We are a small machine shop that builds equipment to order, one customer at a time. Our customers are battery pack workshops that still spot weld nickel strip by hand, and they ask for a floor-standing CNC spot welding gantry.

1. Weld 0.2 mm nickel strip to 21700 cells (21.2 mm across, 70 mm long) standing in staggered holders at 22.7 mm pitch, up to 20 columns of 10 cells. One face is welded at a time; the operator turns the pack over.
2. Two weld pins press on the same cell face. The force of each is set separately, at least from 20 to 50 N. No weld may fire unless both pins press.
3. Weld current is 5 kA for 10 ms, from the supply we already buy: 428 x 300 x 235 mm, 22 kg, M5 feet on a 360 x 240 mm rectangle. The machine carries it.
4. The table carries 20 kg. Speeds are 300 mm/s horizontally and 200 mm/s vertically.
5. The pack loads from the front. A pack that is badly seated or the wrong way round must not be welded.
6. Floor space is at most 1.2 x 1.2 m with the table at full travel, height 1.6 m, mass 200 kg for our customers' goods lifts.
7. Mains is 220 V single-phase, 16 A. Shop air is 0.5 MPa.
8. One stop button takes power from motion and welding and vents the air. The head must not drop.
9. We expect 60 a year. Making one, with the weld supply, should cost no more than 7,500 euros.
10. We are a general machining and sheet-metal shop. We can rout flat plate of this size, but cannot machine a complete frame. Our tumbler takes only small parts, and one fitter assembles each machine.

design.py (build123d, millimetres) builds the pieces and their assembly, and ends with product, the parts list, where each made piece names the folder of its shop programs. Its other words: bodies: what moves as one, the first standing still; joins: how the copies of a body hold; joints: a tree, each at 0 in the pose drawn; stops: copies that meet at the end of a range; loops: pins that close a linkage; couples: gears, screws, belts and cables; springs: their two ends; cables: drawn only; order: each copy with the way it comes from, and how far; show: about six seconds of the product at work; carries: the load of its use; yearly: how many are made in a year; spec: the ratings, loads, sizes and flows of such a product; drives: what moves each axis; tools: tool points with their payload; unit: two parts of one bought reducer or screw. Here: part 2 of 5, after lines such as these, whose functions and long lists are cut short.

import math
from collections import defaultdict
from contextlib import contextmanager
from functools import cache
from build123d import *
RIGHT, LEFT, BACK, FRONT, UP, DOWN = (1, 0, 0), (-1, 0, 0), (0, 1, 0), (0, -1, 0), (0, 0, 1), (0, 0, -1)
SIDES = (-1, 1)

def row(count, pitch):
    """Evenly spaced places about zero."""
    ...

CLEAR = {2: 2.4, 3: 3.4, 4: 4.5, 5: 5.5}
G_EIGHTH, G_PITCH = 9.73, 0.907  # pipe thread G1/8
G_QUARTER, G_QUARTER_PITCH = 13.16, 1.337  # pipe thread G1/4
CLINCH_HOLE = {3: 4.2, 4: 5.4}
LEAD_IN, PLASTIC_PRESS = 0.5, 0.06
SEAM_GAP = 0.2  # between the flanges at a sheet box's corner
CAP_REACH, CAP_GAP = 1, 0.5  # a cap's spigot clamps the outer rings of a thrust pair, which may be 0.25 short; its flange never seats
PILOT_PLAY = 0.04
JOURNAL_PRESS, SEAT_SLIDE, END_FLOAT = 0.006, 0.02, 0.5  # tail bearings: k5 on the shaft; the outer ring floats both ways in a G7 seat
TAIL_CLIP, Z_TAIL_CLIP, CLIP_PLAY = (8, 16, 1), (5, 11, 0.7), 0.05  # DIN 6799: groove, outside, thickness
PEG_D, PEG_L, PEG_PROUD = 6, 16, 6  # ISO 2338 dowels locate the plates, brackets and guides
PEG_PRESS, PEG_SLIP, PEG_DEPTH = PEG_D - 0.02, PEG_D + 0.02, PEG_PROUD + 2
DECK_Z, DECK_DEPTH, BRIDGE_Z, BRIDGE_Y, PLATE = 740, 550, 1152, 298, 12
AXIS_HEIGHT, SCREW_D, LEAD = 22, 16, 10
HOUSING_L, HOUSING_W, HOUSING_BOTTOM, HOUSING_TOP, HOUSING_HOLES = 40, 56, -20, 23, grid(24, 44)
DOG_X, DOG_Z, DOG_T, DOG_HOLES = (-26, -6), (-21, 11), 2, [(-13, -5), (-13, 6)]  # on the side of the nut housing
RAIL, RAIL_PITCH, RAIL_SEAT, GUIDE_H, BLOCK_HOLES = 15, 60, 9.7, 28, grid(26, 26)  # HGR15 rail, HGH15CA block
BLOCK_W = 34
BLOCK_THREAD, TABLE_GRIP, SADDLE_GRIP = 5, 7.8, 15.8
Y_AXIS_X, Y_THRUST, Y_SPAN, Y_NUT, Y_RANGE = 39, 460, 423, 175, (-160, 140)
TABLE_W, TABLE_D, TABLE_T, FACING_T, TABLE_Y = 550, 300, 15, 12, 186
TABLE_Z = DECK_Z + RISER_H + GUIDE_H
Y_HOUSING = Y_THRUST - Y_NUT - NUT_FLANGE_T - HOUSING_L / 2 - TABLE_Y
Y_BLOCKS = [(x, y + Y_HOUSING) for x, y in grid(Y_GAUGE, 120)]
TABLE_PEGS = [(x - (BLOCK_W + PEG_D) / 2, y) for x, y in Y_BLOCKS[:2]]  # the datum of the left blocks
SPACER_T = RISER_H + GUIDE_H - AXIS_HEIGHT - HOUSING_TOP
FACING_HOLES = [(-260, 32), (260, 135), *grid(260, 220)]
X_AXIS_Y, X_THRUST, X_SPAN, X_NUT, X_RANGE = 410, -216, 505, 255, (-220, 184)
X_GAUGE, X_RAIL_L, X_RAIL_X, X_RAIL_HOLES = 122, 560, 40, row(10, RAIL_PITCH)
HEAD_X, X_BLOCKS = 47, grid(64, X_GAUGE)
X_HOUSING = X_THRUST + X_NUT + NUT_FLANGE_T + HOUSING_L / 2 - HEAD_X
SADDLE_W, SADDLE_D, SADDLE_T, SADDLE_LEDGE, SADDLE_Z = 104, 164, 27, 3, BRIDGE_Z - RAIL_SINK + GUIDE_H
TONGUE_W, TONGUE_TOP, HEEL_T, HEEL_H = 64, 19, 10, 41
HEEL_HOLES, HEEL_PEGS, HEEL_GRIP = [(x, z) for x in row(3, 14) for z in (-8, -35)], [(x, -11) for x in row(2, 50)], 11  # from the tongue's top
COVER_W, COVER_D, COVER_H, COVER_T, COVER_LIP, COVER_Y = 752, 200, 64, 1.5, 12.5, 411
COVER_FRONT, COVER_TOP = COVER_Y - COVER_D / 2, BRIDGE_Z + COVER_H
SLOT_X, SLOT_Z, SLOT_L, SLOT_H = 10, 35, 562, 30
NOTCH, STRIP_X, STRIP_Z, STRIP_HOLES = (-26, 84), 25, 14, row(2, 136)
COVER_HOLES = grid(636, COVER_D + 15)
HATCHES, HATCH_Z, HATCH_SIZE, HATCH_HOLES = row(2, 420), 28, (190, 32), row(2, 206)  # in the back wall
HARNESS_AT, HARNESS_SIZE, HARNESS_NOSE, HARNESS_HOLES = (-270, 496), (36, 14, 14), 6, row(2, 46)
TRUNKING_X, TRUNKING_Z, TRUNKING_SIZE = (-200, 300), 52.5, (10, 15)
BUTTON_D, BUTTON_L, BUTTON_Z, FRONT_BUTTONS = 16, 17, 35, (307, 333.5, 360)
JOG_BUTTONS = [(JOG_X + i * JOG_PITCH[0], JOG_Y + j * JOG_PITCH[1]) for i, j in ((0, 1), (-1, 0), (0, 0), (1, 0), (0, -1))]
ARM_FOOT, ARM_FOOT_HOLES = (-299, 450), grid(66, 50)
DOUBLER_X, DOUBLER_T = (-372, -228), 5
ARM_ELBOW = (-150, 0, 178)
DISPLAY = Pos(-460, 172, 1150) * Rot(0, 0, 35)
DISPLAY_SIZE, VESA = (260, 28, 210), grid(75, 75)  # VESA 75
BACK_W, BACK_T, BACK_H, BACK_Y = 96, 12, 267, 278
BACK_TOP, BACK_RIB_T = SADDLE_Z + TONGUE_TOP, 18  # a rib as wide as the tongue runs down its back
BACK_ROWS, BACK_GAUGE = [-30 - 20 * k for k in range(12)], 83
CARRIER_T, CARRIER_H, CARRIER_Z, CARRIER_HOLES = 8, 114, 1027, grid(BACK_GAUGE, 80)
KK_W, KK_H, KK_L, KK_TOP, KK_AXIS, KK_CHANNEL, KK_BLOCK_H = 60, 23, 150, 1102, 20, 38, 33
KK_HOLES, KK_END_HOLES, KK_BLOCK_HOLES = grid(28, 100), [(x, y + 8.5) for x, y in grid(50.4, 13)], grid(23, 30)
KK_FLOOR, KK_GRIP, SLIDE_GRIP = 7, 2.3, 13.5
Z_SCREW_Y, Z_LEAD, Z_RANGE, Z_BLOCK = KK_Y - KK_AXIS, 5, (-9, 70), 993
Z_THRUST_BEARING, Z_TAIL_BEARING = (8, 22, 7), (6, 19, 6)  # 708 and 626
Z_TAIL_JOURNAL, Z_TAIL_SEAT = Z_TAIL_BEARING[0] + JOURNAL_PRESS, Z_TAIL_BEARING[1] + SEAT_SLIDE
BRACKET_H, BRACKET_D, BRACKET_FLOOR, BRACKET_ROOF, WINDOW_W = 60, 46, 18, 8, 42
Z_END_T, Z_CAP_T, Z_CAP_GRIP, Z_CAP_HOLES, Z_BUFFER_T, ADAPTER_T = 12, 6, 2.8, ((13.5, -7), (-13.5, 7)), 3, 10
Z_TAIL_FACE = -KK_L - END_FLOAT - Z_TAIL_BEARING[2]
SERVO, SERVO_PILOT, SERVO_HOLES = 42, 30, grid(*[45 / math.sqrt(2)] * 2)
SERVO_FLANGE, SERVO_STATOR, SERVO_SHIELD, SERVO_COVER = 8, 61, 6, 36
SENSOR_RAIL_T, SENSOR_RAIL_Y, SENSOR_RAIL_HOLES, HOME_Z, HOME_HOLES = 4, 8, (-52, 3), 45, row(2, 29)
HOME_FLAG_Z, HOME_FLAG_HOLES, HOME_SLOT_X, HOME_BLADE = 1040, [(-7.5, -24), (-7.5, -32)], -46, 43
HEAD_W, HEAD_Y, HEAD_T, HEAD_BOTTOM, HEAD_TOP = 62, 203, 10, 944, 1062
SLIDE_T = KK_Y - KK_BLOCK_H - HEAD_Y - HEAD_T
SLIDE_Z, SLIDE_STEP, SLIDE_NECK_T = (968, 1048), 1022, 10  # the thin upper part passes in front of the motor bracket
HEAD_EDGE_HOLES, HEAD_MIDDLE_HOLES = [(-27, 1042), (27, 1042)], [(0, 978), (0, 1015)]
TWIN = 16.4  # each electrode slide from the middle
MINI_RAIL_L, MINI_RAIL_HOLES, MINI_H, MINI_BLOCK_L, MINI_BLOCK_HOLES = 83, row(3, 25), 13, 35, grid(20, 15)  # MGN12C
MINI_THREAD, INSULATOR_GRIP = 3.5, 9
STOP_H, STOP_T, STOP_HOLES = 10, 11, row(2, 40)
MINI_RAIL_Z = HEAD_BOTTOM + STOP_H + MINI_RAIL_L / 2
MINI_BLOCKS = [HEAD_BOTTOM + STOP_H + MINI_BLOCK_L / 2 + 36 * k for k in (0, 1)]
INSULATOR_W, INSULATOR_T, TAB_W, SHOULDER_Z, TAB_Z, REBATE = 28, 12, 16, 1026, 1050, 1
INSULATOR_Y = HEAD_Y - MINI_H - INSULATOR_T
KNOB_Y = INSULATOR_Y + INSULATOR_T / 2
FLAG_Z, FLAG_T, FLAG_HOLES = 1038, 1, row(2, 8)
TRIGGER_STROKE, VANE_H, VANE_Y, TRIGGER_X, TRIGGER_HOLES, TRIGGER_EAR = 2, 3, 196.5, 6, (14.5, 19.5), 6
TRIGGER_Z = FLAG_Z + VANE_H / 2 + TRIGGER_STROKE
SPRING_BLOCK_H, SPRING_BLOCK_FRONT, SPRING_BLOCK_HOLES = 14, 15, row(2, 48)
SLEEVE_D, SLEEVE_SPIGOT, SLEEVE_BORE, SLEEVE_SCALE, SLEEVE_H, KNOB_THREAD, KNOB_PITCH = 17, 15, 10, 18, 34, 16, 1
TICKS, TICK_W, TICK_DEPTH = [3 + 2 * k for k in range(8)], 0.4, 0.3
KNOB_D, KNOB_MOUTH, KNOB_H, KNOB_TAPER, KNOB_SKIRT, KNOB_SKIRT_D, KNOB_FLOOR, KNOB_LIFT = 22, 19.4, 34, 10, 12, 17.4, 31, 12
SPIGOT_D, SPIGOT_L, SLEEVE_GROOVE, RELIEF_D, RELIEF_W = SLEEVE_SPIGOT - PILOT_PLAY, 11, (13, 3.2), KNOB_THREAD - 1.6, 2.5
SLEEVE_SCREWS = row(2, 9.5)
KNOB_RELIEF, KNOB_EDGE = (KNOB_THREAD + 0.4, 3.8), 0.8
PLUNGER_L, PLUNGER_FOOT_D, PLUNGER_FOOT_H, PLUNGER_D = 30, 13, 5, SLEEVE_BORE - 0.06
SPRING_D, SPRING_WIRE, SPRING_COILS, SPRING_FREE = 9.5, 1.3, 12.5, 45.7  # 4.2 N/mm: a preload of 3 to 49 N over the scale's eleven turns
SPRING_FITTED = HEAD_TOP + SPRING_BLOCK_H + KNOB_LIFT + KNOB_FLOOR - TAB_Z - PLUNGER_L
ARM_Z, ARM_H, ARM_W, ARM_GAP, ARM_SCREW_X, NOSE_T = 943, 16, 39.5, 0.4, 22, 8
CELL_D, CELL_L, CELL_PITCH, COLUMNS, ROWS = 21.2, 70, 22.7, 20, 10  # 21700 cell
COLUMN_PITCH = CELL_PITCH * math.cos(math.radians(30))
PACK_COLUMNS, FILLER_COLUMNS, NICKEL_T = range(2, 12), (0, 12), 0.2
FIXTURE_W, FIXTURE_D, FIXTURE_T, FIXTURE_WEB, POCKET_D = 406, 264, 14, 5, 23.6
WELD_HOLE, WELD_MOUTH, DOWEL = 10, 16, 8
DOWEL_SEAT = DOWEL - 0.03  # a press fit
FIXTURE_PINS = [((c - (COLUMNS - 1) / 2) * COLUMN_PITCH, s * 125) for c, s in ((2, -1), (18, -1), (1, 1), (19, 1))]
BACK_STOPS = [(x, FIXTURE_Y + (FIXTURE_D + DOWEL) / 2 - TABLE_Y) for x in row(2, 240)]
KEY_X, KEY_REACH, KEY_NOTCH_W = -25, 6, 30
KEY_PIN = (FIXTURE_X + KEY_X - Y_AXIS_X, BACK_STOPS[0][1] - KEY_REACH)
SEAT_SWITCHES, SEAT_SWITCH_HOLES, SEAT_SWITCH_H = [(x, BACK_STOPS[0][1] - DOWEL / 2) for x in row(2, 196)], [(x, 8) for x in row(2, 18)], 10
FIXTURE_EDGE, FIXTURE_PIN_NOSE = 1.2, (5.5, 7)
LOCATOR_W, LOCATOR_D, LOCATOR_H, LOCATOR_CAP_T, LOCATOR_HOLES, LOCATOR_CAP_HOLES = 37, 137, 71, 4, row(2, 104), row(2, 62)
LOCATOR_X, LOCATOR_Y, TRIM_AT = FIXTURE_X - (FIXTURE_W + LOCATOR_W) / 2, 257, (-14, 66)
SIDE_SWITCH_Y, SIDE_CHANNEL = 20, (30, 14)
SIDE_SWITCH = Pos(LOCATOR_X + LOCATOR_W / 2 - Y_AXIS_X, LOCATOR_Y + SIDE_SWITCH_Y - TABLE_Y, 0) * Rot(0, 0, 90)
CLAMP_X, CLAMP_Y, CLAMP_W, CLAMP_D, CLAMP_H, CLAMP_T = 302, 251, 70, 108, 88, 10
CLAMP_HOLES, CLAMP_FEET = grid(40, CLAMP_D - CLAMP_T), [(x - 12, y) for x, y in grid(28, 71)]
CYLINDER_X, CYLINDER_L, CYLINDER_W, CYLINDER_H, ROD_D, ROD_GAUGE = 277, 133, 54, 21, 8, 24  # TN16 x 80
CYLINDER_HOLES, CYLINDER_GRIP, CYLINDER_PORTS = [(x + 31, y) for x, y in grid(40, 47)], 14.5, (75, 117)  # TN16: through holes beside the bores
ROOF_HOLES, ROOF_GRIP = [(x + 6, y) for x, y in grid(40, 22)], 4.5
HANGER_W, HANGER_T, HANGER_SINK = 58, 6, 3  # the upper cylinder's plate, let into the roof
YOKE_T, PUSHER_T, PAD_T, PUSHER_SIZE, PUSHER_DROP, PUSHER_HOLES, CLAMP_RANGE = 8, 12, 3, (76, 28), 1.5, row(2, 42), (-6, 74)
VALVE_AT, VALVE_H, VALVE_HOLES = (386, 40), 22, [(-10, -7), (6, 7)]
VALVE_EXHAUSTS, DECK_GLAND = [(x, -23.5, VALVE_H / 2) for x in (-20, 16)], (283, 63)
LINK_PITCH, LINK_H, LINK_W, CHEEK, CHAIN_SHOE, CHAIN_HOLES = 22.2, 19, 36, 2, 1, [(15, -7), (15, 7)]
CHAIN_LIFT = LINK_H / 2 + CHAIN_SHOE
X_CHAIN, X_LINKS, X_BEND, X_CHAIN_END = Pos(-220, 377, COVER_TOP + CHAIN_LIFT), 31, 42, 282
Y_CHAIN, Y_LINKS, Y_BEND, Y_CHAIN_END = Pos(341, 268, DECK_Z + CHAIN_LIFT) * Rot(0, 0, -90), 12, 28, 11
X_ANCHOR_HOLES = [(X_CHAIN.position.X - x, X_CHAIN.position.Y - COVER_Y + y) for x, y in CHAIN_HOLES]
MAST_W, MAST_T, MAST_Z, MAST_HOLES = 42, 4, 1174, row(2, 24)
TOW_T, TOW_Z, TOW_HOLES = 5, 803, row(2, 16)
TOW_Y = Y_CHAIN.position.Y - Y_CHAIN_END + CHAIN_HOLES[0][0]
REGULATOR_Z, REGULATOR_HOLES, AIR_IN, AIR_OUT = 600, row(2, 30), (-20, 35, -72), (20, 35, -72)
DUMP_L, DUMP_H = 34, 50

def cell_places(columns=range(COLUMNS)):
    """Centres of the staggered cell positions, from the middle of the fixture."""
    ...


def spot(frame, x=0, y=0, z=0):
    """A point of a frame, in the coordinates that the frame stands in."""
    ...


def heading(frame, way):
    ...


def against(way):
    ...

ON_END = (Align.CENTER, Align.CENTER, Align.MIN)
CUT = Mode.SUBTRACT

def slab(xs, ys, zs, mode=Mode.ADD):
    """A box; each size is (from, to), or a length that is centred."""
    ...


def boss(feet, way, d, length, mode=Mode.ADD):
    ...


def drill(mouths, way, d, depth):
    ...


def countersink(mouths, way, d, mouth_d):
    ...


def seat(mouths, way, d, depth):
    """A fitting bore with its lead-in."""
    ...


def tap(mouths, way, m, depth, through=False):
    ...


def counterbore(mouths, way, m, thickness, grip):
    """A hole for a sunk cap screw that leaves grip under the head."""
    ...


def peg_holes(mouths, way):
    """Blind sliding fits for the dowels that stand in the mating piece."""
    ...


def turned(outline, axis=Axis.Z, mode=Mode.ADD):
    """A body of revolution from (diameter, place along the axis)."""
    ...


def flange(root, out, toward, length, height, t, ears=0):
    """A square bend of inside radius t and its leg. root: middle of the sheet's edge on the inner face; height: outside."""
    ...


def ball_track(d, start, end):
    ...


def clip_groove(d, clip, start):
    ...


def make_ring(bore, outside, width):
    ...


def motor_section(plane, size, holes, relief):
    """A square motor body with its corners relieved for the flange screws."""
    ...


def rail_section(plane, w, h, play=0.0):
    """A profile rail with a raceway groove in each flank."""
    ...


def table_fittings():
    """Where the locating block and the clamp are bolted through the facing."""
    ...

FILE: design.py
@cache
def make_table_plate():
    with BuildPart() as p:
        slab(TABLE_W, TABLE_D, (0, TABLE_T))
        fillet(p.edges().filter_by(Axis.Z), 2)
        counterbore([(x + i, y + j, TABLE_T) for x, y in Y_BLOCKS for i, j in BLOCK_HOLES], DOWN, 4, TABLE_T, TABLE_GRIP)
        counterbore([(j, Y_HOUSING + i, TABLE_T) for i, j in HOUSING_HOLES], DOWN, 5, TABLE_T, 9)
        seat([(x, y, TABLE_T) for x, y in TABLE_PEGS], DOWN, PEG_PRESS, TABLE_T)
        tap([(x, y, TABLE_T) for x, y in FACING_HOLES + table_fittings()], DOWN, 5, TABLE_T, True)
        tap([(TABLE_W / 2, TOW_Y - TABLE_Y + y, TOW_Z - TABLE_Z) for y in TOW_HOLES], LEFT, 4, 9)
    return p.part


@cache
def make_table_facing():
    with BuildPart() as p:
        slab(TABLE_W, TABLE_D, (0, FACING_T))
        fillet(p.edges().filter_by(Axis.Z), 2)
        counterbore([(x, y, FACING_T) for x, y in FACING_HOLES], DOWN, 5, FACING_T, 6.5)
        drill([(x, y, FACING_T) for x, y in table_fittings()], DOWN, CLEAR[5], FACING_T)
        seat([(x, y, FACING_T) for x, y in BACK_STOPS + [KEY_PIN]], DOWN, DOWEL_SEAT, FACING_T)
        tap([(x + i, y + j, FACING_T) for x, y in SEAT_SWITCHES for i, j in SEAT_SWITCH_HOLES], DOWN, 3, FACING_T, True)
        tap([spot(SIDE_SWITCH, x, y, FACING_T) for x, y in SEAT_SWITCH_HOLES], DOWN, 3, FACING_T, True)
    return p.part


@cache
def make_seat_switch():
    """It closes in the last 0.3 mm before the back stop or the locating block."""
    with BuildPart() as p:
        slab(26, (2, 14), (0, SEAT_SWITCH_H))
        chamfer(p.edges().filter_by(Axis.Z), 1)
        boss([(0, 0, SEAT_SWITCH_H / 2)], BACK, 4, 2)
        drill([(x, y, 0) for x, y in SEAT_SWITCH_HOLES], UP, CLEAR[3], SEAT_SWITCH_H)
    return p.part


@cache
def make_nut_spacer():
    with BuildPart() as p:
        slab(HOUSING_L, HOUSING_W + 4, (0, SPACER_T))
        drill([(x, y, 0) for x, y in HOUSING_HOLES], UP, CLEAR[5], SPACER_T)
    return p.part


def pack_outline(plane, columns, d, margin=0):
    """The scalloped outline round some columns of cells."""
    cells = cell_places(columns)
    left, right, depth = cells[0][0], cells[-1][0], (ROWS - 0.4) * CELL_PITCH + margin
    with BuildSketch(plane) as outline:
        with Locations(((left + right) / 2, 0)):
            Rectangle(right - left + 2 * margin, depth - 3 * margin)
            RectangleRounded(right - left, depth, 9)
        with Locations(*[(x, y) for x, y in cells if x in (left, right) or abs(y) + d / 2 > depth / 2]):
            Circle(d / 2)
    return outline.sketch


def fixture_plate(inward, pin_hole, pin_mouth):
    """Origin on the outer face; the pocket for the pack opens inward."""
    sign = inward[2]
    with BuildSketch() as outline:
        Rectangle(FIXTURE_W, FIXTURE_D)
        with Locations((sign * KEY_X, FIXTURE_D / 2 - KEY_REACH - 1)):  # the upper plate's notch serves when the fixture is turned over
            RectangleRounded(KEY_NOTCH_W, KEY_NOTCH_W, 9, align=(Align.CENTER, Align.MIN), mode=CUT)
        fillet(outline.vertices().filter_by(lambda v: abs(v.Y) > FIXTURE_D / 2 - 0.01), 3)
    extrude(outline.sketch, FIXTURE_T, inward)
    chamfer(edges().filter_by_position(Axis.Z, -0.01, 0.01), FIXTURE_EDGE)
    extrude(pack_outline(Plane.XY.offset(sign * FIXTURE_WEB), range(COLUMNS), POCKET_D, 7.2), FIXTURE_T, inward, mode=CUT)
    for places, d, mouth in ((cell_places(), WELD_HOLE, WELD_MOUTH), (FIXTURE_PINS, pin_hole, pin_mouth)):
        drill([(x, y, 0) for x, y in places], inward, d, FIXTURE_T)
        countersink([(x, y, 0) for x, y in places], inward, d, mouth)
    countersink([(x, y, sign * FIXTURE_T) for x, y in FIXTURE_PINS], against(inward), pin_hole, pin_hole + 2 * LEAD_IN)


@cache
def make_lower_fixture_plate():
    with BuildPart() as p:
        fixture_plate(UP, DOWEL_SEAT, 9)
    return p.part


@cache
def make_upper_fixture_plate():
    with BuildPart() as p:
        fixture_plate(DOWN, DOWEL + 0.3, 11)
    return p.part


@cache
def make_filler():
    """Stands in for two columns of cells beside a short pack."""
    cells = [(s * COLUMN_PITCH / 2, y - s * CELL_PITCH / 4) for s in SIDES for y in row(ROWS, CELL_PITCH)]
    with BuildPart() as p:
        with BuildSketch() as outline:
            Polygon(cells[0], cells[ROWS], cells[-1], cells[ROWS - 1], align=None)
            with Locations(*cells):
                Circle(CELL_D / 2 + 7)
            offset(amount=-6.7)
        extrude(outline.sketch, CELL_L, UP)
    return p.part


@cache
def make_cell():
    with BuildPart() as p:
        boss([(0, 0, 0)], UP, CELL_D, CELL_L)
    return p.part


@cache
def make_cell_holder():
    with BuildPart() as p:
        extrude(pack_outline(Plane.XY, PACK_COLUMNS, POCKET_D - 0.4), 8)
        drill([(x, y, 0) for x, y in cell_places(PACK_COLUMNS)], UP, CELL_D - PLASTIC_PRESS / 2, 8)
    return p.part


@cache
def make_nickel_strip():
    with BuildPart() as p:
        for s in SIDES:
            slab((0, s * (COLUMN_PITCH / 2 + 6)), tuple(y - s * CELL_PITCH / 4 for y in row(2, (ROWS - 1) * CELL_PITCH + 1)), (0, NICKEL_T))
            boss([(s * COLUMN_PITCH / 2, y - s * CELL_PITCH / 4, 0) for y in row(2, (ROWS - 1) * CELL_PITCH)], UP, 11.6, NICKEL_T)
    return p.part


@cache
def make_dowel(length, nose_d=6.4, nose_l=0.8):
    """A long nose lets the upper fixture plate tilt as it is lifted off."""
    with BuildPart() as p:
        turned([(0, 0), (DOWEL - 1.6, 0), (DOWEL, 0.8), (DOWEL, length - nose_l), (nose_d, length), (0, length)])
        with PolarLocations(DOWEL / 2, 12):  # straight knurl, which bites in the laminate
            Box(0.4, 0.4, 11, rotation=(0, 0, 45), align=ON_END, mode=CUT)
    return p.part


@cache
def make_locating_block():
    with BuildPart() as p:
        slab(LOCATOR_W, LOCATOR_D, (0, LOCATOR_H))
        slab(LOCATOR_W, tuple(SIDE_SWITCH_Y + y for y in row(2, SIDE_CHANNEL[0])), (0, SIDE_CHANNEL[1]), CUT)
        counterbore([(0, y, LOCATOR_H) for y in LOCATOR_HOLES], DOWN, 5, LOCATOR_H, 32)
        tap([(0, y, LOCATOR_H) for y in LOCATOR_CAP_HOLES], DOWN, 4, 14)
        tap([(LOCATOR_W / 2, *TRIM_AT)], LEFT, 5, 15, True)
        drill([(-LOCATOR_W / 2, *TRIM_AT)], RIGHT, CLEAR[5], LOCATOR_W - 15)
    return p.part


@cache
def make_locating_cap():
    with BuildPart() as p:
        slab((-LOCATOR_W / 2 - 9, LOCATOR_W / 2), LOCATOR_D + 6, (-LOCATOR_CAP_T, 0))
        drill([(0, y, 0) for y in LOCATOR_CAP_HOLES], DOWN, CLEAR[4], LOCATOR_CAP_T)
        countersink([(0, y, 0) for y in LOCATOR_CAP_HOLES], DOWN, CLEAR[4], 9)  # ISO 10642 M4
    return p.part


def clamp_plate(inward):
    """Origin on the outer face; it carries a cylinder and both walls."""
    slab(CLAMP_W, CLAMP_D, (0, inward[2] * CLAMP_T))
    counterbore([(x, y, 0) for x, y in CLAMP_HOLES], inward, 4, CLAMP_T, 5.8)


@cache
def make_clamp_base():
    with BuildPart() as p:
        clamp_plate(UP)
        tap([(CYLINDER_X - CLAMP_X + x, y, 0) for x, y in CYLINDER_HOLES], UP, 4, CLAMP_T, True)
        drill([(x, y, 0) for x, y in CLAMP_FEET], UP, CLEAR[5], CLAMP_T)
    return p.part


@cache
def make_clamp_roof():
    with BuildPart() as p:
        clamp_plate(DOWN)
        slab(CLAMP_W, HANGER_W + 0.1, (-CLAMP_T, HANGER_SINK - CLAMP_T), CUT)
        counterbore([(x, y, 0) for x, y in ROOF_HOLES], DOWN, 4, CLAMP_T - HANGER_SINK, ROOF_GRIP)
    return p.part


@cache
def make_cylinder_hanger():
    with BuildPart() as p:
        slab(CLAMP_W, HANGER_W, (0, HANGER_T))
        tap([(x, y, 0) for x, y in ROOF_HOLES] + [(CYLINDER_X - CLAMP_X + x, y, 0) for x, y in CYLINDER_HOLES], UP, 4, HANGER_T, True)
    return p.part


@cache
def make_clamp_wall():
    height = CLAMP_H - 2 * CLAMP_T
    with BuildPart() as p:
        slab(CLAMP_W, CLAMP_T, height)
        for way in (UP, DOWN):
            tap([(x, 0, -way[2] * height / 2) for x, _ in CLAMP_HOLES[::2]], way, 4, 12)
    return p.part


@cache
def make_cylinder():
    with BuildPart() as p:
        slab((0, CYLINDER_L), CYLINDER_W, CYLINDER_H)
        chamfer(p.edges().filter_by(Axis.X), 1)
        with BuildSketch(Plane.YZ):  # sensor grooves
            with Locations(*[(y, z) for y in row(3, 19) for z in row(2, CYLINDER_H)]):
                Rectangle(4.5, 6)
            with Locations(*[(y, -2) for y in row(2, CYLINDER_W)]):
                Rectangle(1.6, 1.2)
        extrude(amount=CYLINDER_L, mode=CUT)
        boss([(CYLINDER_L, -20, 0)], RIGHT, 6, 12)  # stroke adjuster
        boss([(x, CYLINDER_W / 2, 4) for x in CYLINDER_PORTS], BACK, 9, 6.5)  # throttle fittings
        drill([(0, y, 0) for y in row(2, ROD_GAUGE)], RIGHT, ROD_D + 0.1, CYLINDER_L - 12)
        for way in (UP, DOWN):
            counterbore([(x, y, -way[2] * CYLINDER_H / 2) for x, y in CYLINDER_HOLES], way, 4, CYLINDER_H, CYLINDER_GRIP)
    return p.part


@cache
def make_cylinder_rods():
    with BuildPart() as p:
        slab((0, YOKE_T), CYLINDER_W - 1, CYLINDER_H - 1)
        boss([(YOKE_T, y, 0) for y in row(2, ROD_GAUGE)], RIGHT, ROD_D, CYLINDER_L - 14)
        drill([(0, y, 0) for y in PUSHER_HOLES], RIGHT, 4, YOKE_T)
    return p.part


@cache
def make_pusher():
    with BuildPart() as p:
        slab((0, PUSHER_T), *PUSHER_SIZE)
        counterbore([(0, y, PUSHER_DROP) for y in PUSHER_HOLES], RIGHT, 4, PUSHER_T, 4)
    return p.part


@cache
def make_pusher_pad():
    with BuildPart() as p:
        slab((0, PAD_T), *PUSHER_SIZE)
    return p.part


@cache
def make_air_valve():
    with BuildPart() as p:
        slab((-27, 24), 35, (0, VALVE_H))
        slab((24, 46), 28, (0.5, VALVE_H - 0.5))  # solenoid
        boss([(x, 17.5, VALVE_H / 2) for x in (-13, 10)], BACK, 12, 13)
        boss([(x, -17.5, VALVE_H / 2) for x in (-20, -2, 16)], FRONT, 13, 6)
        drill(VALVE_EXHAUSTS, BACK, G_EIGHTH, 7)
        drill([(x, y, 0) for x, y in VALVE_HOLES], UP, CLEAR[3], VALVE_H)
    return p.part


@cache
def make_valve_end_cap():
    with BuildPart() as p:
        slab((-33, -27), 36, (0, VALVE_H))
        drill([(-33, y, VALVE_H / 2) for y in row(2, 24)], RIGHT, 5.5, 1.5)
    return p.part


@cache
def make_silencer():
    with BuildPart() as p:
        turned([(0, -6), (G_EIGHTH, -6), (G_EIGHTH, 3), (7, 14), (0, 14)])
        with BuildSketch():
            RegularPolygon(6, 6, major_radius=False)
        extrude(amount=3)
    return p.part


@cache
def make_filter_regulator():
    """On the back of the right post."""
    with BuildPart() as p:
        slab(36, (0, 3), (-70, 24))
        slab(40, (3, 55), (-90, -55))
        boss([(0, 35, -55)], UP, 28, 28)
        boss([(0, 35, -90)], DOWN, 34, 65)
        boss([(0, 55, -72)], BACK, 32, 16)
        drill([(0, 0, z) for z in REGULATOR_HOLES], BACK, CLEAR[4], 3)
        drill([AIR_IN], RIGHT, G_QUARTER, 10)
        drill([AIR_OUT], LEFT, G_QUARTER, 10)
    return p.part


@cache
def make_air_inlet():
    """A slide valve that shuts off and vents the machine, with a DN 7.2 plug for the shop's hose."""
    with BuildPart() as p:
        turned([(7.2, -8), (G_QUARTER, -8), (G_QUARTER, 12), (26, 12), (26, 36), (14, 36), (14, 48), (10, 48), (10, 52), (12, 53), (12, 56), (10, 57), (10, 62), (7.2, 62)])
        with BuildSketch():
            RegularPolygon(9.5, 6, major_radius=False)
            Circle(3.6, mode=CUT)
        extrude(amount=6)
    return p.part


@cache
def make_dump_valve():
    """Without current it shuts off the air and vents the clamp through its silencer."""
    with BuildPart() as p:
        boss([(0, 0, 0)], LEFT, G_QUARTER, 8)
        slab((0, DUMP_L), 30, 34)
        slab((6, DUMP_L - 6), 28, (17, DUMP_H))  # solenoid and its plug
        boss([(DUMP_L / 2, 0, -17)], DOWN, 14, 20)
        drill([(DUMP_L, 0, 0)], LEFT, G_QUARTER, 10)
    return p.part


@cache
def make_air_branch():
    """Upward to the clamp valve; backward, through a needle valve, to the two cooling tubes."""
    with BuildPart() as p:
        turned([(0, -8), (G_QUARTER, -8), (G_QUARTER, 0), (17, 0), (17, 20), (0, 20)], Axis.X)
        for way, d, length in ((UP, 12, 18), (BACK, 15, 18), (DOWN, 9, 22)):
            boss([(10, 0, 0)], way, d, length)
    return p.part


# ======== Bridge cover, buttons and display

def display_foot_holes(z, thickness):
    drill([(ARM_FOOT[0] + x, ARM_FOOT[1] - COVER_Y + y, z) for x, y in ARM_FOOT_HOLES], UP, CLEAR[5], thickness)
    drill([(ARM_FOOT[0], ARM_FOOT[1] - COVER_Y + 22, z)], UP, 20, thickness)


@cache
def make_cover():
    t, top = COVER_T, COVER_H - COVER_T
    w, d = COVER_W - 4 * t, COVER_D - 4 * t
    with BuildPart() as p:
        slab(w, d, (top, COVER_H))
        for s in SIDES:
            flange((0, s * d / 2, top), (0, s, 0), DOWN, w, COVER_H - 2 * t, t, ears=2 * t)
            flange((0, s * COVER_D / 2, 2 * t), DOWN, (0, s, 0), COVER_W, COVER_LIP + t, t)
            flange((s * w / 2, 0, top), (s, 0, 0), DOWN, d, COVER_H - 0.5, t, ears=t - SEAM_GAP)
        with BuildSketch(Plane.XZ.offset(COVER_D / 2 - 2 * t)):
            with Locations((SLOT_X, SLOT_Z)):
                RectangleRounded(SLOT_L, SLOT_H, 4)
            with Locations((sum(NOTCH) / 2, 0)):  # lets the cover down over the saddle's tongue
                Rectangle(NOTCH[1] - NOTCH[0], 2 * SLOT_Z)
        extrude(amount=2 * COVER_LIP, mode=CUT)
        with BuildSketch(Plane.XZ.offset(-COVER_D / 2)):
            with Locations(*[(x, HATCH_Z) for x in HATCHES]):
                RectangleRounded(*HATCH_SIZE, 4)
        extrude(amount=t, mode=CUT)
        drill([(x + i, COVER_D / 2, HATCH_Z) for x in HATCHES for i in HATCH_HOLES], FRONT, CLINCH_HOLE[3], t)
        drill([(x, -COVER_D / 2, BUTTON_Z) for x in FRONT_BUTTONS], BACK, BUTTON_D + 0.2, t)
        drill([(x, y - COVER_Y, top) for x, y in JOG_BUTTONS], UP, BUTTON_D + 0.2, t)
        drill([(x, y, 0) for x, y in COVER_HOLES], UP, 3.8, t)
        display_foot_holes(top, t)
        drill([(STRIP_X + x, -COVER_D / 2, STRIP_Z) for x in STRIP_HOLES], BACK, CLINCH_HOLE[3], t)
        drill([(x, y, top) for x, y in X_ANCHOR_HOLES], UP, CLEAR[3], t)
    return p.part


@cache
def make_cover_doubler():
    """Leads the display arm's moment into the cover's walls."""
    with BuildPart() as p:
        slab(DOUBLER_X, COVER_D - 8, (-DOUBLER_T, 0))
        fillet(p.edges().filter_by(Axis.Z), 5)
        display_foot_holes(-DOUBLER_T, DOUBLER_T)
        tap([(x, y, 0) for x, y in X_ANCHOR_HOLES], DOWN, 3, DOUBLER_T, True)
    return p.part


@cache
def make_cover_strip():
    with BuildPart() as p:
        slab(2 * STRIP_HOLES[1] + 16, (-COVER_T, 0), 12)
        fillet(p.edges().filter_by(Axis.Y), 1)
        with BuildSketch(Plane.XZ):
            with Locations(*[(x, 0) for x in STRIP_HOLES]):
                SlotOverall(9, CLEAR[3])
        extrude(amount=COVER_T, mode=CUT)
    return p.part


@cache
def make_cover_hatch():
    """Gives access to the harness plug, the coupling, the limit switches and the grease points."""
    with BuildPart() as p:
        slab(2 * HATCH_HOLES[1] + 14, (0, COVER_T), HATCH_SIZE[1] + 8)
        fillet(p.edges().filter_by(Axis.Y), 3)
        drill([(x, 0, 0) for x in HATCH_HOLES], BACK, 3.8, COVER_T)
    return p.part


@cache
def make_trunking():
    """Keeps the button leads on the cover's back wall, clear of the saddle."""
    d, h = TRUNKING_SIZE
    with BuildPart() as p:
        slab(TRUNKING_X, d, h)
        slab(TRUNKING_X, d - 1.6, h - 1.6, CUT)
    return p.part


def harness_nose(mode):
    """Keyed by one cut corner."""
    with BuildSketch(Plane.XY.offset(HARNESS_SIZE[2])) as nose:
        Polygon((-15, -4), (15, -4), (15, 4), (-12, 4), (-15, 1), align=None)
    extrude(nose.sketch, -HARNESS_NOSE, mode=mode)


@cache
def make_harness_socket():
    """All leads of the cover's buttons and of the display part here."""
    w, d, h = HARNESS_SIZE
    with BuildPart() as p:
        slab(2 * HARNESS_HOLES[1] + 8, d, (0, 3))
        slab(w, d, (0, h))
        harness_nose(CUT)
        drill([(x, 0, 0) for x in HARNESS_HOLES], UP, CLEAR[3], 3)
    return p.part


@cache
def make_harness_plug():
    w, d, h = HARNESS_SIZE
    with BuildPart() as p:
        slab(w, d, (h, 2 * h))
        harness_nose(Mode.ADD)
    return p.part


@cache
def make_push_button():
    with BuildPart() as p:
        turned([(0, -BUTTON_L), (BUTTON_D, -BUTTON_L), (BUTTON_D, 0), (18.5, 0), (18.5, 0.8), (14, 3.2), (12, 3.2), (12, 2.4), (9.5, 2.4), (9.5, 3.4), (0, 3.4)])
    return p.part


@cache
def make_jog_button():
    with BuildPart() as p:
        turned([(0, -BUTTON_L), (BUTTON_D, -BUTTON_L), (BUTTON_D, 0), (18, 0), (18, 1), (16.5, 3), (13.5, 4.4), (12, 4.4), (12, 3.6), (11, 3.6), (11, 5), (0, 5)])
    return p.part


@cache
def make_stop_button():
    with BuildPart() as p:
        turned([(0, -BUTTON_L), (BUTTON_D, -BUTTON_L), (BUTTON_D, 0), (18.5, 0), (18.5, 7), (12, 7), (12, 11), (24, 11), (24, 17), (21, 19.5), (12, 21), (0, 21.4)])
    return p.part


@cache
def make_nut(m, flats, height):
    with BuildPart() as p:
        with BuildSketch():
            RegularPolygon(flats / 2, 6, major_radius=False)
            Circle(m / 2, mode=CUT)
        extrude(amount=height)
    return p.part


@cache
def make_display_foot():
    with BuildPart() as p:
        for z, w, d, r in ((0, 94, 80, 10), (14, 93, 79, 11), (22, 87, 73, 14), (26, 74, 62, 18)):
            with BuildSketch(Plane.XY.offset(z)):
                RectangleRounded(w, d, r)
        loft()
        turned([(0, 24), (58, 24), (53, 31), (46, 41), (43, 48), (0, 48)])
        for x in (-30, -7):  # USB sockets
            slab((x - 7, x + 7), (-41, -34), (7, 13), CUT)
        drill([(x, y, 0) for x, y in ARM_FOOT_HOLES], UP, 5, 12)
    return p.part


@cache
def make_display_arm():
    """Origin: the underside of its foot. The elbow, forearm and VESA head lie beyond the left edge."""
    elbow = Vector(ARM_ELBOW)
    head = Pos(-ARM_FOOT[0], -ARM_FOOT[1], -COVER_TOP) * DISPLAY * Pos(0, DISPLAY_SIZE[1], 0)
    wrist, behind = Vector(spot(head, y=40)), heading(head, BACK)
    with BuildPart() as p:
        turned([(0, 48), (40, 48), (40, 49), (42, 49), (42, 100), (38, 110), (0, 110)])
        for x, z, w, h in ((6, 90, 34, 42), (-30, 113, 36, 42), (elbow.X, elbow.Z + 6, 32, 38)):
            with BuildSketch(Plane.YZ.offset(x)):
                with Locations((0, z)):
                    RectangleRounded(w, h, 9)
        loft(ruled=True)
        with BuildSketch(Plane.XZ):  # the cable cover under the arm
            Polygon((-40, 112), (-120, 160), (-120, 135), (-52, 95), (-41, 103), align=None)
        extrude(amount=19, both=True)
        boss([elbow - Vector(0, 0, 55)], UP, 46, 88)
        knee = elbow - Vector(0, 0, 32)
        with BuildSketch(Plane(knee, x_dir=(wrist - knee).cross(Vector(UP)), z_dir=wrist - knee)):
            RectangleRounded(30, 34, 9)
        extrude(amount=(wrist - knee).length)
        boss([wrist - Vector(0, 0, 22)], UP, 42, 44)
        boss([head.position], behind, 28, 30)
        with BuildSketch(Plane(head.position, x_dir=heading(head, RIGHT), z_dir=behind)):
            RectangleRounded(92, 92, 8)
        extrude(amount=3)
        drill([spot(head, x, 0, z) for x, z in VESA], behind, CLEAR[4], 3)
    return p.part


@cache
def make_display():
    w, d, h = DISPLAY_SIZE
    with BuildPart() as p:
        slab(w, (0, d), h)
        fillet(p.edges().filter_by(Axis.Y), 5)
        chamfer(p.edges().group_by(Axis.Y)[-1], 4)
        slab(w - 20, (0, 1), h - 24, CUT)
        drill([(x, d, z) for x, z in VESA], FRONT, 4, 9)
    return p.part


# ======== Drag chains

def chain_cheeks(bend, socket=True, pin=True):
    """The two side plates of a link: a socket at x = 0 outside, a pin at one pitch inside. It folds upward."""
    swing = LINK_H / 2 * math.tan(math.asin(LINK_PITCH / 2 / bend)) + 1.2
    for s in SIDES:
        outer = Plane.XZ.offset(s * LINK_W / 2)
        with BuildSketch(outer) as plate:
            with Locations((LINK_PITCH / 2, 0)):
                SlotCenterToCenter(LINK_PITCH, LINK_H)
        extrude(plate.sketch, -s * (2 * CHEEK + 0.2))
        for wanted, x, way, plane in ((pin, LINK_PITCH, 1, outer), (socket, 0, -1, outer.offset(-s * CHEEK))):
            if wanted:
                with BuildSketch(plane) as lap:
                    with Locations((x, 0)):
                        Circle(LINK_H / 2 + 0.4)
                    with Locations((x + way * (LINK_H / 2 - swing), LINK_H / 2)):
                        Rectangle(LINK_H, LINK_H)
                extrude(lap.sketch, -s * (CHEEK + 0.2), mode=CUT)
        if pin:
            boss([(LINK_PITCH, -s * (LINK_W / 2 - 0.3), 0)], (0, s, 0), 6, CHEEK)
            drill([(LINK_PITCH, -s * LINK_W / 2, 0)], (0, s, 0), 2.4, 3)
        if socket:
            drill([(0, -s * LINK_W / 2, 0)], (0, s, 0), 6.3, CHEEK)


@cache
def make_chain_link(bend, bar):
    inside = LINK_W - 4 * CHEEK - 0.8
    with BuildPart() as p:
        chain_cheeks(bend)
        for z, length in ((-LINK_H / 2, bar), (LINK_H / 2 - 1.5, 11)):
            slab(((LINK_PITCH - length) / 2, (LINK_PITCH + length) / 2), inside, (z, z + 1.5))
            slab((LINK_PITCH / 2 - 5, LINK_PITCH / 2 + 5), inside + 2, (z, z + 1.5))
    return p.part


@cache
def make_chain_anchor():
    with BuildPart() as p:
        chain_cheeks(Y_BEND, socket=False)
        slab((0, 14), LINK_W, (-CHAIN_LIFT, 3 - CHAIN_LIFT))
        drill([(LINK_PITCH - x, y, -CHAIN_LIFT) for x, y in CHAIN_HOLES], UP, CLEAR[3], 3)
    return p.part


@cache
def make_chain_driver():
    with BuildPart() as p:
        chain_cheeks(Y_BEND, pin=False)
        slab((LINK_PITCH - 14, LINK_PITCH), LINK_W, (CHAIN_LIFT - 3, CHAIN_LIFT))
        drill([(x, y, CHAIN_LIFT) for x, y in CHAIN_HOLES], DOWN, CLEAR[3], 3)
    return p.part


@cache
def make_chain_mast():
    """Origin: between its two screws, on the back plate."""
    t, top, chain_y = MAST_T, COVER_TOP + 2 * X_BEND - MAST_Z, X_CHAIN.position.Y - BACK_Y
    with BuildPart() as p:
        slab(MAST_W, (-t, 0), (-8, top - 2 * t))
        flange((0, 0, top - 2 * t), UP, BACK, MAST_W, chain_y + LINK_W / 2 + 2 * t, t)
        drill([(x, 0, 0) for x in MAST_HOLES], FRONT, CLEAR[4], t)
        tap([(0, chain_y + y, top) for _, y in CHAIN_HOLES], DOWN, 3, t, True)
    return p.part


@cache
def make_tow_bracket():
    """Carries the Y chain's end on the table's edge. Origin: between its two screws."""
    t, top, chain_x = TOW_T, DECK_Z + 2 * Y_BEND - TOW_Z, Y_CHAIN.position.X - Y_AXIS_X - TABLE_W / 2
    with BuildPart() as p:
        slab((0, chain_x + LINK_W / 2), 28, (top - t, top))
        slab((0, t), 28, (top, TABLE_Z + TABLE_T - TOW_Z))
        drill([(0, y, 0) for y in TOW_HOLES], RIGHT, CLEAR[4], t)
        tap([(chain_x + x, 0, top) for _, x in CHAIN_HOLES], DOWN, 3, t, True)
    return p.part

# ======== X carriage and Z axis

@cache
def make_saddle():
    """Origin: on the blocks, over the screw. Its ledge lies against the front blocks; the tongue ends in a heel for the back plate."""
    nose, roof = BACK_Y + BACK_RIB_T - X_AXIS_Y, BRIDGE_Z + AXIS_HEIGHT + HOUSING_TOP - SADDLE_Z
    sole, ledge = TONGUE_TOP - HEEL_H, -(X_GAUGE + BLOCK_W) / 2
    with BuildPart() as p:
        with BuildSketch(Plane.XY.offset(sole)) as outline:
            RectangleRounded(SADDLE_W, SADDLE_D, 3)
            Rectangle(TONGUE_W, -nose, align=(Align.CENTER, Align.MAX))
            fillet(outline.vertices().filter_by(lambda v: abs(abs(v.X) - TONGUE_W / 2) < 0.01 and v.Y > nose + 1), 10)
        extrude(amount=SADDLE_T - sole)
        slab(SADDLE_W, (nose, -SADDLE_D / 2), (TONGUE_TOP, SADDLE_T), CUT)
        slab(SADDLE_W, (nose + HEEL_T, SADDLE_D), (sole, -SADDLE_LEDGE), CUT)
        slab(SADDLE_W, (ledge, SADDLE_D), (sole, 0), CUT)
        slab(SADDLE_W, HOUSING_W + 2 * (DOG_T + 3), (0, roof), CUT)
        counterbore([(x + i, y + j, SADDLE_T) for x, y in X_BLOCKS for i, j in BLOCK_HOLES], DOWN, 4, SADDLE_T, SADDLE_GRIP)
        drill([(X_HOUSING + x, y, SADDLE_T) for x, y in HOUSING_HOLES], DOWN, CLEAR[5], SADDLE_T)
        tap([(x, nose, TONGUE_TOP + z) for x, z in HEEL_HOLES[::2]], BACK, 5, 12)
        tap([(x, nose, TONGUE_TOP + z) for x, z in HEEL_HOLES[1::2]], BACK, 5, HEEL_T, True)
        seat([(x, nose, TONGUE_TOP + z) for x, z in HEEL_PEGS], BACK, PEG_PRESS, PEG_L - PEG_PROUD + 2)
    return p.part


@cache
def make_back_plate():
    """Origin: middle of the upper front edge."""
    with BuildPart() as p:
        slab(BACK_W, (0, BACK_T), (-BACK_H, 0))
        fillet(p.edges().filter_by(Axis.Y).group_by(Axis.Z)[-1], 11)
        tap([(x, 0, z) for x in row(2, BACK_GAUGE) for z in BACK_ROWS], BACK, 5, BACK_T, True)
        slab(TONGUE_W, (BACK_T, BACK_RIB_T), (-BACK_H, 0))
        counterbore([(x, 0, z) for x, z in HEEL_HOLES], BACK, 5, BACK_RIB_T, HEEL_GRIP)
        peg_holes([(x, BACK_RIB_T, z) for x, z in HEEL_PEGS], FRONT)
        tap([(x, 0, MAST_Z - BACK_TOP) for x in MAST_HOLES], BACK, 4, 11)
    return p.part


@cache
def make_carrier_plate():
    with BuildPart() as p:
        slab(BACK_W, (0, CARRIER_T), CARRIER_H)
        fillet(p.edges().filter_by(Axis.Y), 6)
        drill([(x, 0, z) for x, z in CARRIER_HOLES], BACK, CLEAR[5], CARRIER_T)
        tap([(x, CARRIER_T, z) for x, z in KK_HOLES], FRONT, 5, CARRIER_T, True)
    return p.part


def kk_block_section(play):
    """The block between the raceways of the U-rail, about the screw."""
    x = KK_CHANNEL / 2 - play
    half = [(x, KK_AXIS - KK_BLOCK_H), (x, 0), (x + 2, 2), (x + 2, 6), (x, 8), (x, KK_AXIS - KK_FLOOR - 20 * play)]
    with BuildSketch() as section:
        Polygon(*half, *[(-i, j) for i, j in reversed(half)], align=None)
    return section.sketch


@cache
def make_z_rail():
    with BuildPart() as p:
        slab(KK_W, (KK_AXIS - KK_H, KK_AXIS), KK_L)
        extrude(kk_block_section(0), KK_L, both=True, mode=CUT)
        counterbore([(x, KK_AXIS - KK_FLOOR, z) for x, z in KK_HOLES], BACK, 5, KK_FLOOR, KK_GRIP)
        drill([(-KK_W / 2, SENSOR_RAIL_Y, z) for z in SENSOR_RAIL_HOLES], RIGHT, 3, 7.5)
        for way in (UP, DOWN):
            drill([(x, y, -way[2] * KK_L / 2) for x, y in KK_END_HOLES], way, 3, 9)
    return p.part


@cache
def make_z_nut_block():
    with BuildPart() as p:
        extrude(kk_block_section(0.05), 27, both=True)
        drill([(0, 0, -27)], UP, 12.1, 54)
        drill([(x, KK_AXIS - KK_BLOCK_H, z) for x, z in KK_BLOCK_HOLES], BACK, 5, 8)
    return p.part


@cache
def make_z_screw():
    """Origin: at the rail's upper end."""
    end, shoulder = Z_TAIL_FACE - 3, Z_TAIL_FACE + Z_TAIL_BEARING[2]
    with BuildPart() as p:
        turned([(0, end), (5, end), (Z_TAIL_JOURNAL, end + 0.5), *clip_groove(Z_TAIL_JOURNAL, Z_TAIL_CLIP, Z_TAIL_FACE - Z_TAIL_CLIP[2] - CLIP_PLAY),
                (Z_TAIL_JOURNAL, shoulder), (9, shoulder), (9, -KK_L), (12, 1 - KK_L), *ball_track(12, 4 - KK_L, -8),
                (12, CAP_REACH), (8, CAP_REACH), (8, 23.5), (7, 24), (6, 24), (6, 36.5), (5, 37), (0, 37)])
    return p.part


@cache
def make_z_bracket():
    """Origin: on the screw, at the rail's end."""
    with BuildPart() as p:
        slab(KK_W, (KK_AXIS - BRACKET_D, KK_AXIS), (0, BRACKET_H))
        with BuildSketch(Plane.XZ):
            with Locations((0, BRACKET_FLOOR)):
                RectangleRounded(WINDOW_W, BRACKET_H - BRACKET_FLOOR - BRACKET_ROOF, 4.2, align=(Align.CENTER, Align.MIN))
        extrude(amount=BRACKET_D, both=True, mode=CUT)  # the window's corners are round
        drill([(0, 0, 0)], UP, 18, BRACKET_FLOOR)
        seat([(0, 0, 0)], UP, Z_THRUST_BEARING[1], 2 * Z_THRUST_BEARING[2] + CAP_REACH)
        seat([(0, 0, BRACKET_H)], DOWN, SERVO_PILOT, BRACKET_ROOF)
        tap([(x, y, BRACKET_H) for x, y in SERVO_HOLES], DOWN, 3, BRACKET_ROOF + 1, True)
        tap([(x, y, 0) for x, y in Z_CAP_HOLES], UP, 3, 8)
        counterbore([(x, y, BRACKET_H) for x, y in KK_END_HOLES], DOWN, 3, BRACKET_H, 24)
    return p.part


@cache
def make_z_bearing_cap():
    with BuildPart() as p:
        slab(KK_CHANNEL - 1, 24, (-Z_CAP_T, 0))
        fillet(p.edges().filter_by(Axis.Z), 2)
        boss([(0, 0, 0)], UP, Z_THRUST_BEARING[1] - PILOT_PLAY, CAP_GAP + CAP_REACH)
        drill([(0, 0, -Z_CAP_T)], UP, 17, Z_CAP_T + CAP_GAP + CAP_REACH)
        counterbore([(x, y, -Z_CAP_T) for x, y in Z_CAP_HOLES], UP, 3, Z_CAP_T, Z_CAP_GRIP)
    return p.part


def make_z_buffer():
    return make_ring(17, 24, Z_BUFFER_T)


@cache
def make_z_end_plate():
    with BuildPart() as p:
        slab(KK_W, (KK_AXIS - KK_BLOCK_H + 1, KK_AXIS), (0, Z_END_T))
        drill([(0, 0, 0)], UP, 15, Z_END_T)
        seat([(0, 0, Z_END_T)], DOWN, Z_TAIL_SEAT, Z_TAIL_BEARING[2] + 2 * END_FLOAT)
        counterbore([(x, y, 0) for x, y in KK_END_HOLES], UP, 3, Z_END_T, 6)
    return p.part


@cache
def make_motor_adapter():
    with BuildPart() as p:
        slab(SERVO, SERVO, (0, ADAPTER_T))
        fillet(p.edges().filter_by(Axis.Z), 2)
        boss([(0, 0, 0)], DOWN, SERVO_PILOT - 0.06, 2)
        drill([(0, 0, -2)], UP, 26.5, ADAPTER_T + 2)
        seat([(0, 0, ADAPTER_T)], DOWN, SERVO_PILOT, 3)  # 42 mm servo flange: pilot 30, bolt circle 45
        drill([(x, y, 0) for x, y in SERVO_HOLES], UP, CLEAR[3], ADAPTER_T)
    return p.part


@cache
def make_servo_flange():
    with BuildPart() as p:
        slab(SERVO, SERVO, (0, SERVO_FLANGE))
        fillet(p.edges().filter_by(Axis.Z), 2)
        boss([(0, 0, 0)], DOWN, SERVO_PILOT - 0.04, 2.5)
        slab((9, 15), (-SERVO / 2, 2 - SERVO / 2), (0, 4.5), CUT)  # recess with the earth screw
        boss([(12, 2 - SERVO / 2, 2.4)], FRONT, 3.6, 1.6)
        drill([(0, 0, -3)], UP, 8.1, 12)
        drill([(x, y, 0) for x, y in SERVO_HOLES], UP, CLEAR[3], SERVO_FLANGE)
    return p.part


@cache
def make_servo_stator():
    with BuildPart() as p:
        extrude(motor_section(Plane.XY, SERVO, SERVO_HOLES, 3.4), SERVO_STATOR)
        slab((-SERVO / 2 - 11, -SERVO / 2), 20, (40, 58))  # power and brake plug
        drill([(0, 0, 0)], UP, 20, SERVO_STATOR - 6)
        drill([(0, 0, SERVO_STATOR)], DOWN, 31, 6)  # brake chamber
    return p.part


@cache
def make_servo_shield():
    with BuildPart() as p:
        extrude(motor_section(Plane.XY, SERVO, SERVO_HOLES, 3.4), SERVO_SHIELD)
        drill([(0, 0, 0)], UP, 8.1, SERVO_SHIELD)
    return p.part


@cache
def make_servo_encoder():
    with BuildPart() as p:
        extrude(motor_section(Plane.XY, SERVO, SERVO_HOLES, 3.4), SERVO_COVER)
        chamfer(p.edges().group_by(Axis.Z)[-1], 1)
        slab((-SERVO / 2 - 11, -SERVO / 2), 22, (8, SERVO_COVER - 1.5))  # encoder plug
        drill([(0, 0, 0)], UP, 32, SERVO_COVER - 4)
    return p.part


@cache
def make_servo_rotor():
    """Shaft, magnets, brake disc and code disc."""
    with BuildPart() as p:
        turned([(0, -25), (7, -25), (8, -24.5), (8, 8.1), (19.4, 8.1), (19.4, 46), (8, 46), (8, 66), (29, 66), (29, 68.9), (8, 68.9), (8, 90), (26, 90), (26, 91), (0, 91)])
        slab((3.5, 5), 8, (-25, -9), CUT)
    return p.part


@cache
def make_sensor_rail():
    with BuildPart() as p:
        slab((-SENSOR_RAIL_T, 0), 16, KK_L - 4)
        drill([(0, 0, z) for z in SENSOR_RAIL_HOLES], LEFT, CLEAR[3], SENSOR_RAIL_T)
        tap([(0, 0, HOME_Z + z) for z in HOME_HOLES], LEFT, 3, SENSOR_RAIL_T, True)
    return p.part


@cache
def make_home_sensor():
    slot = HOME_SLOT_X + KK_W / 2 + SENSOR_RAIL_T
    with BuildPart() as p:
        slab((-2.5, 0), 8, 36)
        slab((slot - 6.5, 0), (-5, 4), 21)
        slab((slot - 6.5, slot + 6.5), (-15, -5), 21)
        slab((slot - 2.5, slot + 2.5), (-15, -6), 21, CUT)
        drill([(0, 0, z) for z in HOME_HOLES], LEFT, CLEAR[3], 3)
    return p.part


@cache
def make_home_flag():
    """Origin: on the rear left edge of the Z slide, to whose side it is screwed."""
    t, root = FLAG_T, HOME_SLOT_X + HEAD_W / 2 + 1.5 * FLAG_T
    with BuildPart() as p:
        slab((root, -2 * t), (0, t), 14)
        flange((root, t, 0), LEFT, BACK, 14, 13, t)
        slab((root - 2 * t, root - t), (3, 13), (-HOME_BLADE, 0))  # keeps the beam broken up to the top stop
        flange((-2 * t, 0, 0), RIGHT, FRONT, 14, 13, t)
        slab((-t, 0), (-12, -3), (-37, 0))
        drill([(0, y, z) for y, z in HOME_FLAG_HOLES], LEFT, CLEAR[3], t)
    return p.part


# ======== Weld head

@cache
def make_z_slide():
    """Origin: front face, over the middle of the nut block."""
    bottom, top = (z - Z_BLOCK for z in SLIDE_Z)
    with BuildPart() as p:
        slab(HEAD_W, (0, SLIDE_T), (bottom, top))
        slab(HEAD_W, (SLIDE_NECK_T, SLIDE_T), (SLIDE_STEP - Z_BLOCK, top), CUT)
        counterbore([(x, 0, z) for x, z in KK_BLOCK_HOLES], BACK, 5, SLIDE_T, SLIDE_GRIP)
        tap([(x, 0, z - Z_BLOCK) for x, z in HEAD_MIDDLE_HOLES], BACK, 4, 11.5)
        tap([(x, 0, z - Z_BLOCK) for x, z in HEAD_EDGE_HOLES], BACK, 4, SLIDE_NECK_T, True)
        tap([(-HEAD_W / 2, SLIDE_T + y, HOME_FLAG_Z - Z_BLOCK + z) for y, z in HOME_FLAG_HOLES], RIGHT, 3, 6.5)
    return p.part


@cache
def make_head_plate():
    """Origin: middle of the upper front edge."""
    with BuildPart() as p:
        slab(HEAD_W, (0, HEAD_T), (HEAD_BOTTOM - HEAD_TOP, 0))
        drill([(x, 0, z - HEAD_TOP) for x, z in HEAD_EDGE_HOLES], BACK, CLEAR[4], HEAD_T)
        counterbore([(x, 0, z - HEAD_TOP) for x, z in HEAD_MIDDLE_HOLES], BACK, 4, HEAD_T, 5.8)
        tap([(s * TWIN, 0, MINI_RAIL_Z - HEAD_TOP + z) for s in SIDES for z in MINI_RAIL_HOLES], BACK, 3, HEAD_T, True)
        tap([(x, 0, HEAD_BOTTOM + STOP_H / 2 - HEAD_TOP) for x in STOP_HOLES], BACK, 3, HEAD_T, True)
        tap([(s * x, 0, TRIGGER_Z - HEAD_TOP) for s in SIDES for x in TRIGGER_HOLES], BACK, 2, 5.5)
        tap([(x, HEAD_T / 2, 0) for x in SPRING_BLOCK_HOLES], DOWN, 4, 12)
    return p.part


@cache
def make_stop_bar():
    with BuildPart() as p:
        slab(HEAD_W, (-STOP_T, 0), STOP_H)
        counterbore([(x, -STOP_T, 0) for x in STOP_HOLES], BACK, 3, STOP_T, 6)
    return p.part


FACING_FRONT = Plane((0, 0, 0), x_dir=LEFT, z_dir=UP)


@cache
def make_mini_rail():
    with BuildPart() as p:
        extrude(rail_section(FACING_FRONT, 12, 8), MINI_RAIL_L / 2, both=True)
        counterbore([(0, -8, z) for z in MINI_RAIL_HOLES], BACK, 3, 8, 3.5)
    return p.part


@cache
def make_mini_block():
    with BuildPart() as p:
        slab(27, (-MINI_H, -3), 22)
        slab(26, (0.5 - MINI_H, -3), MINI_BLOCK_L)
        extrude(rail_section(FACING_FRONT, 12, 8, 0.04), MINI_BLOCK_L, both=True, mode=CUT)
        drill([(x, -MINI_H, z) for x, z in MINI_BLOCK_HOLES], BACK, 3, MINI_THREAD)
    return p.part


@cache
def make_spring_block():
    """Origin: underside, between the sleeves."""
    bores = [(s * TWIN, 0, SPRING_BLOCK_H) for s in SIDES]
    with BuildPart() as p:
        slab(HEAD_W, (-SPRING_BLOCK_FRONT, HEAD_Y + HEAD_T - KNOB_Y), (0, SPRING_BLOCK_H))
        seat(bores, DOWN, SLEEVE_SPIGOT, SPRING_BLOCK_H)
        tap([(s * TWIN + x, -SPRING_BLOCK_FRONT, SPRING_BLOCK_H / 2) for s in SIDES for x in SLEEVE_SCREWS], BACK, 3, SPRING_BLOCK_FRONT, True)
        tap([(x, -6.5, SPRING_BLOCK_H) for x in row(3, 27.5)], DOWN, 2, 4)
        counterbore([(x, HEAD_Y + HEAD_T / 2 - KNOB_Y, SPRING_BLOCK_H) for x in SPRING_BLOCK_HOLES], DOWN, 4, SPRING_BLOCK_H, 9.7)
        drill([(0, 12, 0)], UP, 9, SPRING_BLOCK_H)  # for the trigger switches' leads
    return p.part


@cache
def make_spring_sleeve():
    """Origin: the shoulder on the spring block. Two set screws enter the groove in its spigot."""
    groove, (low, high) = SLEEVE_GROOVE[0], [z - SPRING_BLOCK_H / 2 for z in row(2, SLEEVE_GROOVE[1])]
    with BuildPart() as p:
        turned([(SLEEVE_BORE, -SPIGOT_L), (SPIGOT_D - 2 * LEAD_IN, -SPIGOT_L), (SPIGOT_D, LEAD_IN - SPIGOT_L),
                (SPIGOT_D, low), (groove, low), (groove, high), (SPIGOT_D, high),
                (SPIGOT_D, 0), (SLEEVE_D, 0), (SLEEVE_D, SLEEVE_SCALE), (RELIEF_D, SLEEVE_SCALE), (RELIEF_D, SLEEVE_SCALE + RELIEF_W),
                (KNOB_THREAD, SLEEVE_SCALE + RELIEF_W), (KNOB_THREAD, SLEEVE_H - (KNOB_THREAD - RELIEF_D) / 2), (RELIEF_D, SLEEVE_H), (SLEEVE_BORE, SLEEVE_H)])
        for z in TICKS:  # force scale
            slab(SLEEVE_D, (-SLEEVE_D, TICK_DEPTH - SLEEVE_D / 2), (z - TICK_W, z), CUT)
    return p.part


@cache
def make_force_knob():
    relief, thread_end = KNOB_RELIEF[0], KNOB_FLOOR - KNOB_RELIEF[1]
    with BuildPart() as p:
        turned([(KNOB_SKIRT_D, 0), (KNOB_MOUTH, 0), (KNOB_D, KNOB_TAPER), (KNOB_D, KNOB_H - KNOB_EDGE), (KNOB_D - 2 * KNOB_EDGE, KNOB_H), (0, KNOB_H),
                (0, KNOB_FLOOR), (relief, KNOB_FLOOR), (relief, thread_end), (KNOB_THREAD, thread_end), (KNOB_THREAD, KNOB_SKIRT), (KNOB_SKIRT_D, KNOB_SKIRT)])
    return p.part


@cache
def make_plunger():
    with BuildPart() as p:
        turned([(0, 0), (PLUNGER_FOOT_D - 1, 0), (PLUNGER_FOOT_D, LEAD_IN), (PLUNGER_FOOT_D, PLUNGER_FOOT_H), (PLUNGER_D, PLUNGER_FOOT_H),
                (PLUNGER_D, PLUNGER_L - LEAD_IN), (PLUNGER_D - 1, PLUNGER_L), (0, PLUNGER_L)])
    return p.part


def make_force_spring():
    return make_ring(SPRING_D - 2 * SPRING_WIRE, SPRING_D, SPRING_FITTED)


@cache
def make_insulator():
    """Origin: front face, at the arm's height. The rebate takes the weld force and keeps the arm square."""
    with BuildPart() as p:
        with BuildSketch(Plane.XZ) as outline:
            with Locations((0, -ARM_H / 2)):
                Rectangle(INSULATOR_W, SHOULDER_Z - ARM_Z + ARM_H / 2, align=(Align.CENTER, Align.MIN))
            Rectangle(TAB_W, TAB_Z - ARM_Z, align=(Align.CENTER, Align.MIN))
            fillet(outline.vertices().group_by(Axis.Y)[1].sort_by(Axis.X)[1:3], 3.2)
        extrude(amount=-INSULATOR_T)
        slab(INSULATOR_W, (0, REBATE), ARM_H, CUT)
        counterbore([(x, 0, at - ARM_Z + z) for at in MINI_BLOCKS for x, z in MINI_BLOCK_HOLES], BACK, 3, INSULATOR_T, INSULATOR_GRIP)
        drill([(x, 0, 12) for x, _ in MINI_BLOCK_HOLES[::2]], BACK, CLEAR[3], INSULATOR_T)
        tap([(s * (ARM_SCREW_X - TWIN), 0, 0) for s in SIDES], BACK, 5, INSULATOR_T, True)
        tap([(x, 0, FLAG_Z - ARM_Z) for x in FLAG_HOLES], BACK, 3, INSULATOR_T, True)
    return p.part


@cache
def make_trigger_flag():
    t, root, leg = FLAG_T, TWIN - 0.8 - 2 * FLAG_T, VANE_Y - INSULATOR_Y - 1.5 * FLAG_T
    with BuildPart() as p:
        slab((-TAB_W / 2, root), (-t, 0), 7)
        flange((root, 0, 0), RIGHT, BACK, 7, leg + t, t)
        flange((root + t, leg, 0), BACK, LEFT, VANE_H, TRIGGER_X + t, t)
        drill([(x, 0, 0) for x in FLAG_HOLES], FRONT, CLEAR[3], t)
    return p.part


@cache
def make_trigger_switch():
    """Origin: on the middle of the head plate. The beam crosses its fork from front to back, so that it sees only its own vane."""
    with BuildPart() as p:
        slab((TRIGGER_X - 2.5, TRIGGER_X + 5.5), (-12, 0), 6)
        slab((TRIGGER_X, TRIGGER_HOLES[1] + 3), (-TRIGGER_EAR, 0), 6)
        slab((0, TRIGGER_X + 3.5), (VANE_Y - HEAD_Y - 2, VANE_Y - HEAD_Y + 2), 6, CUT)
        drill([(x, 0, 0) for x in TRIGGER_HOLES], FRONT, CLEAR[2], TRIGGER_EAR)
    return p.part
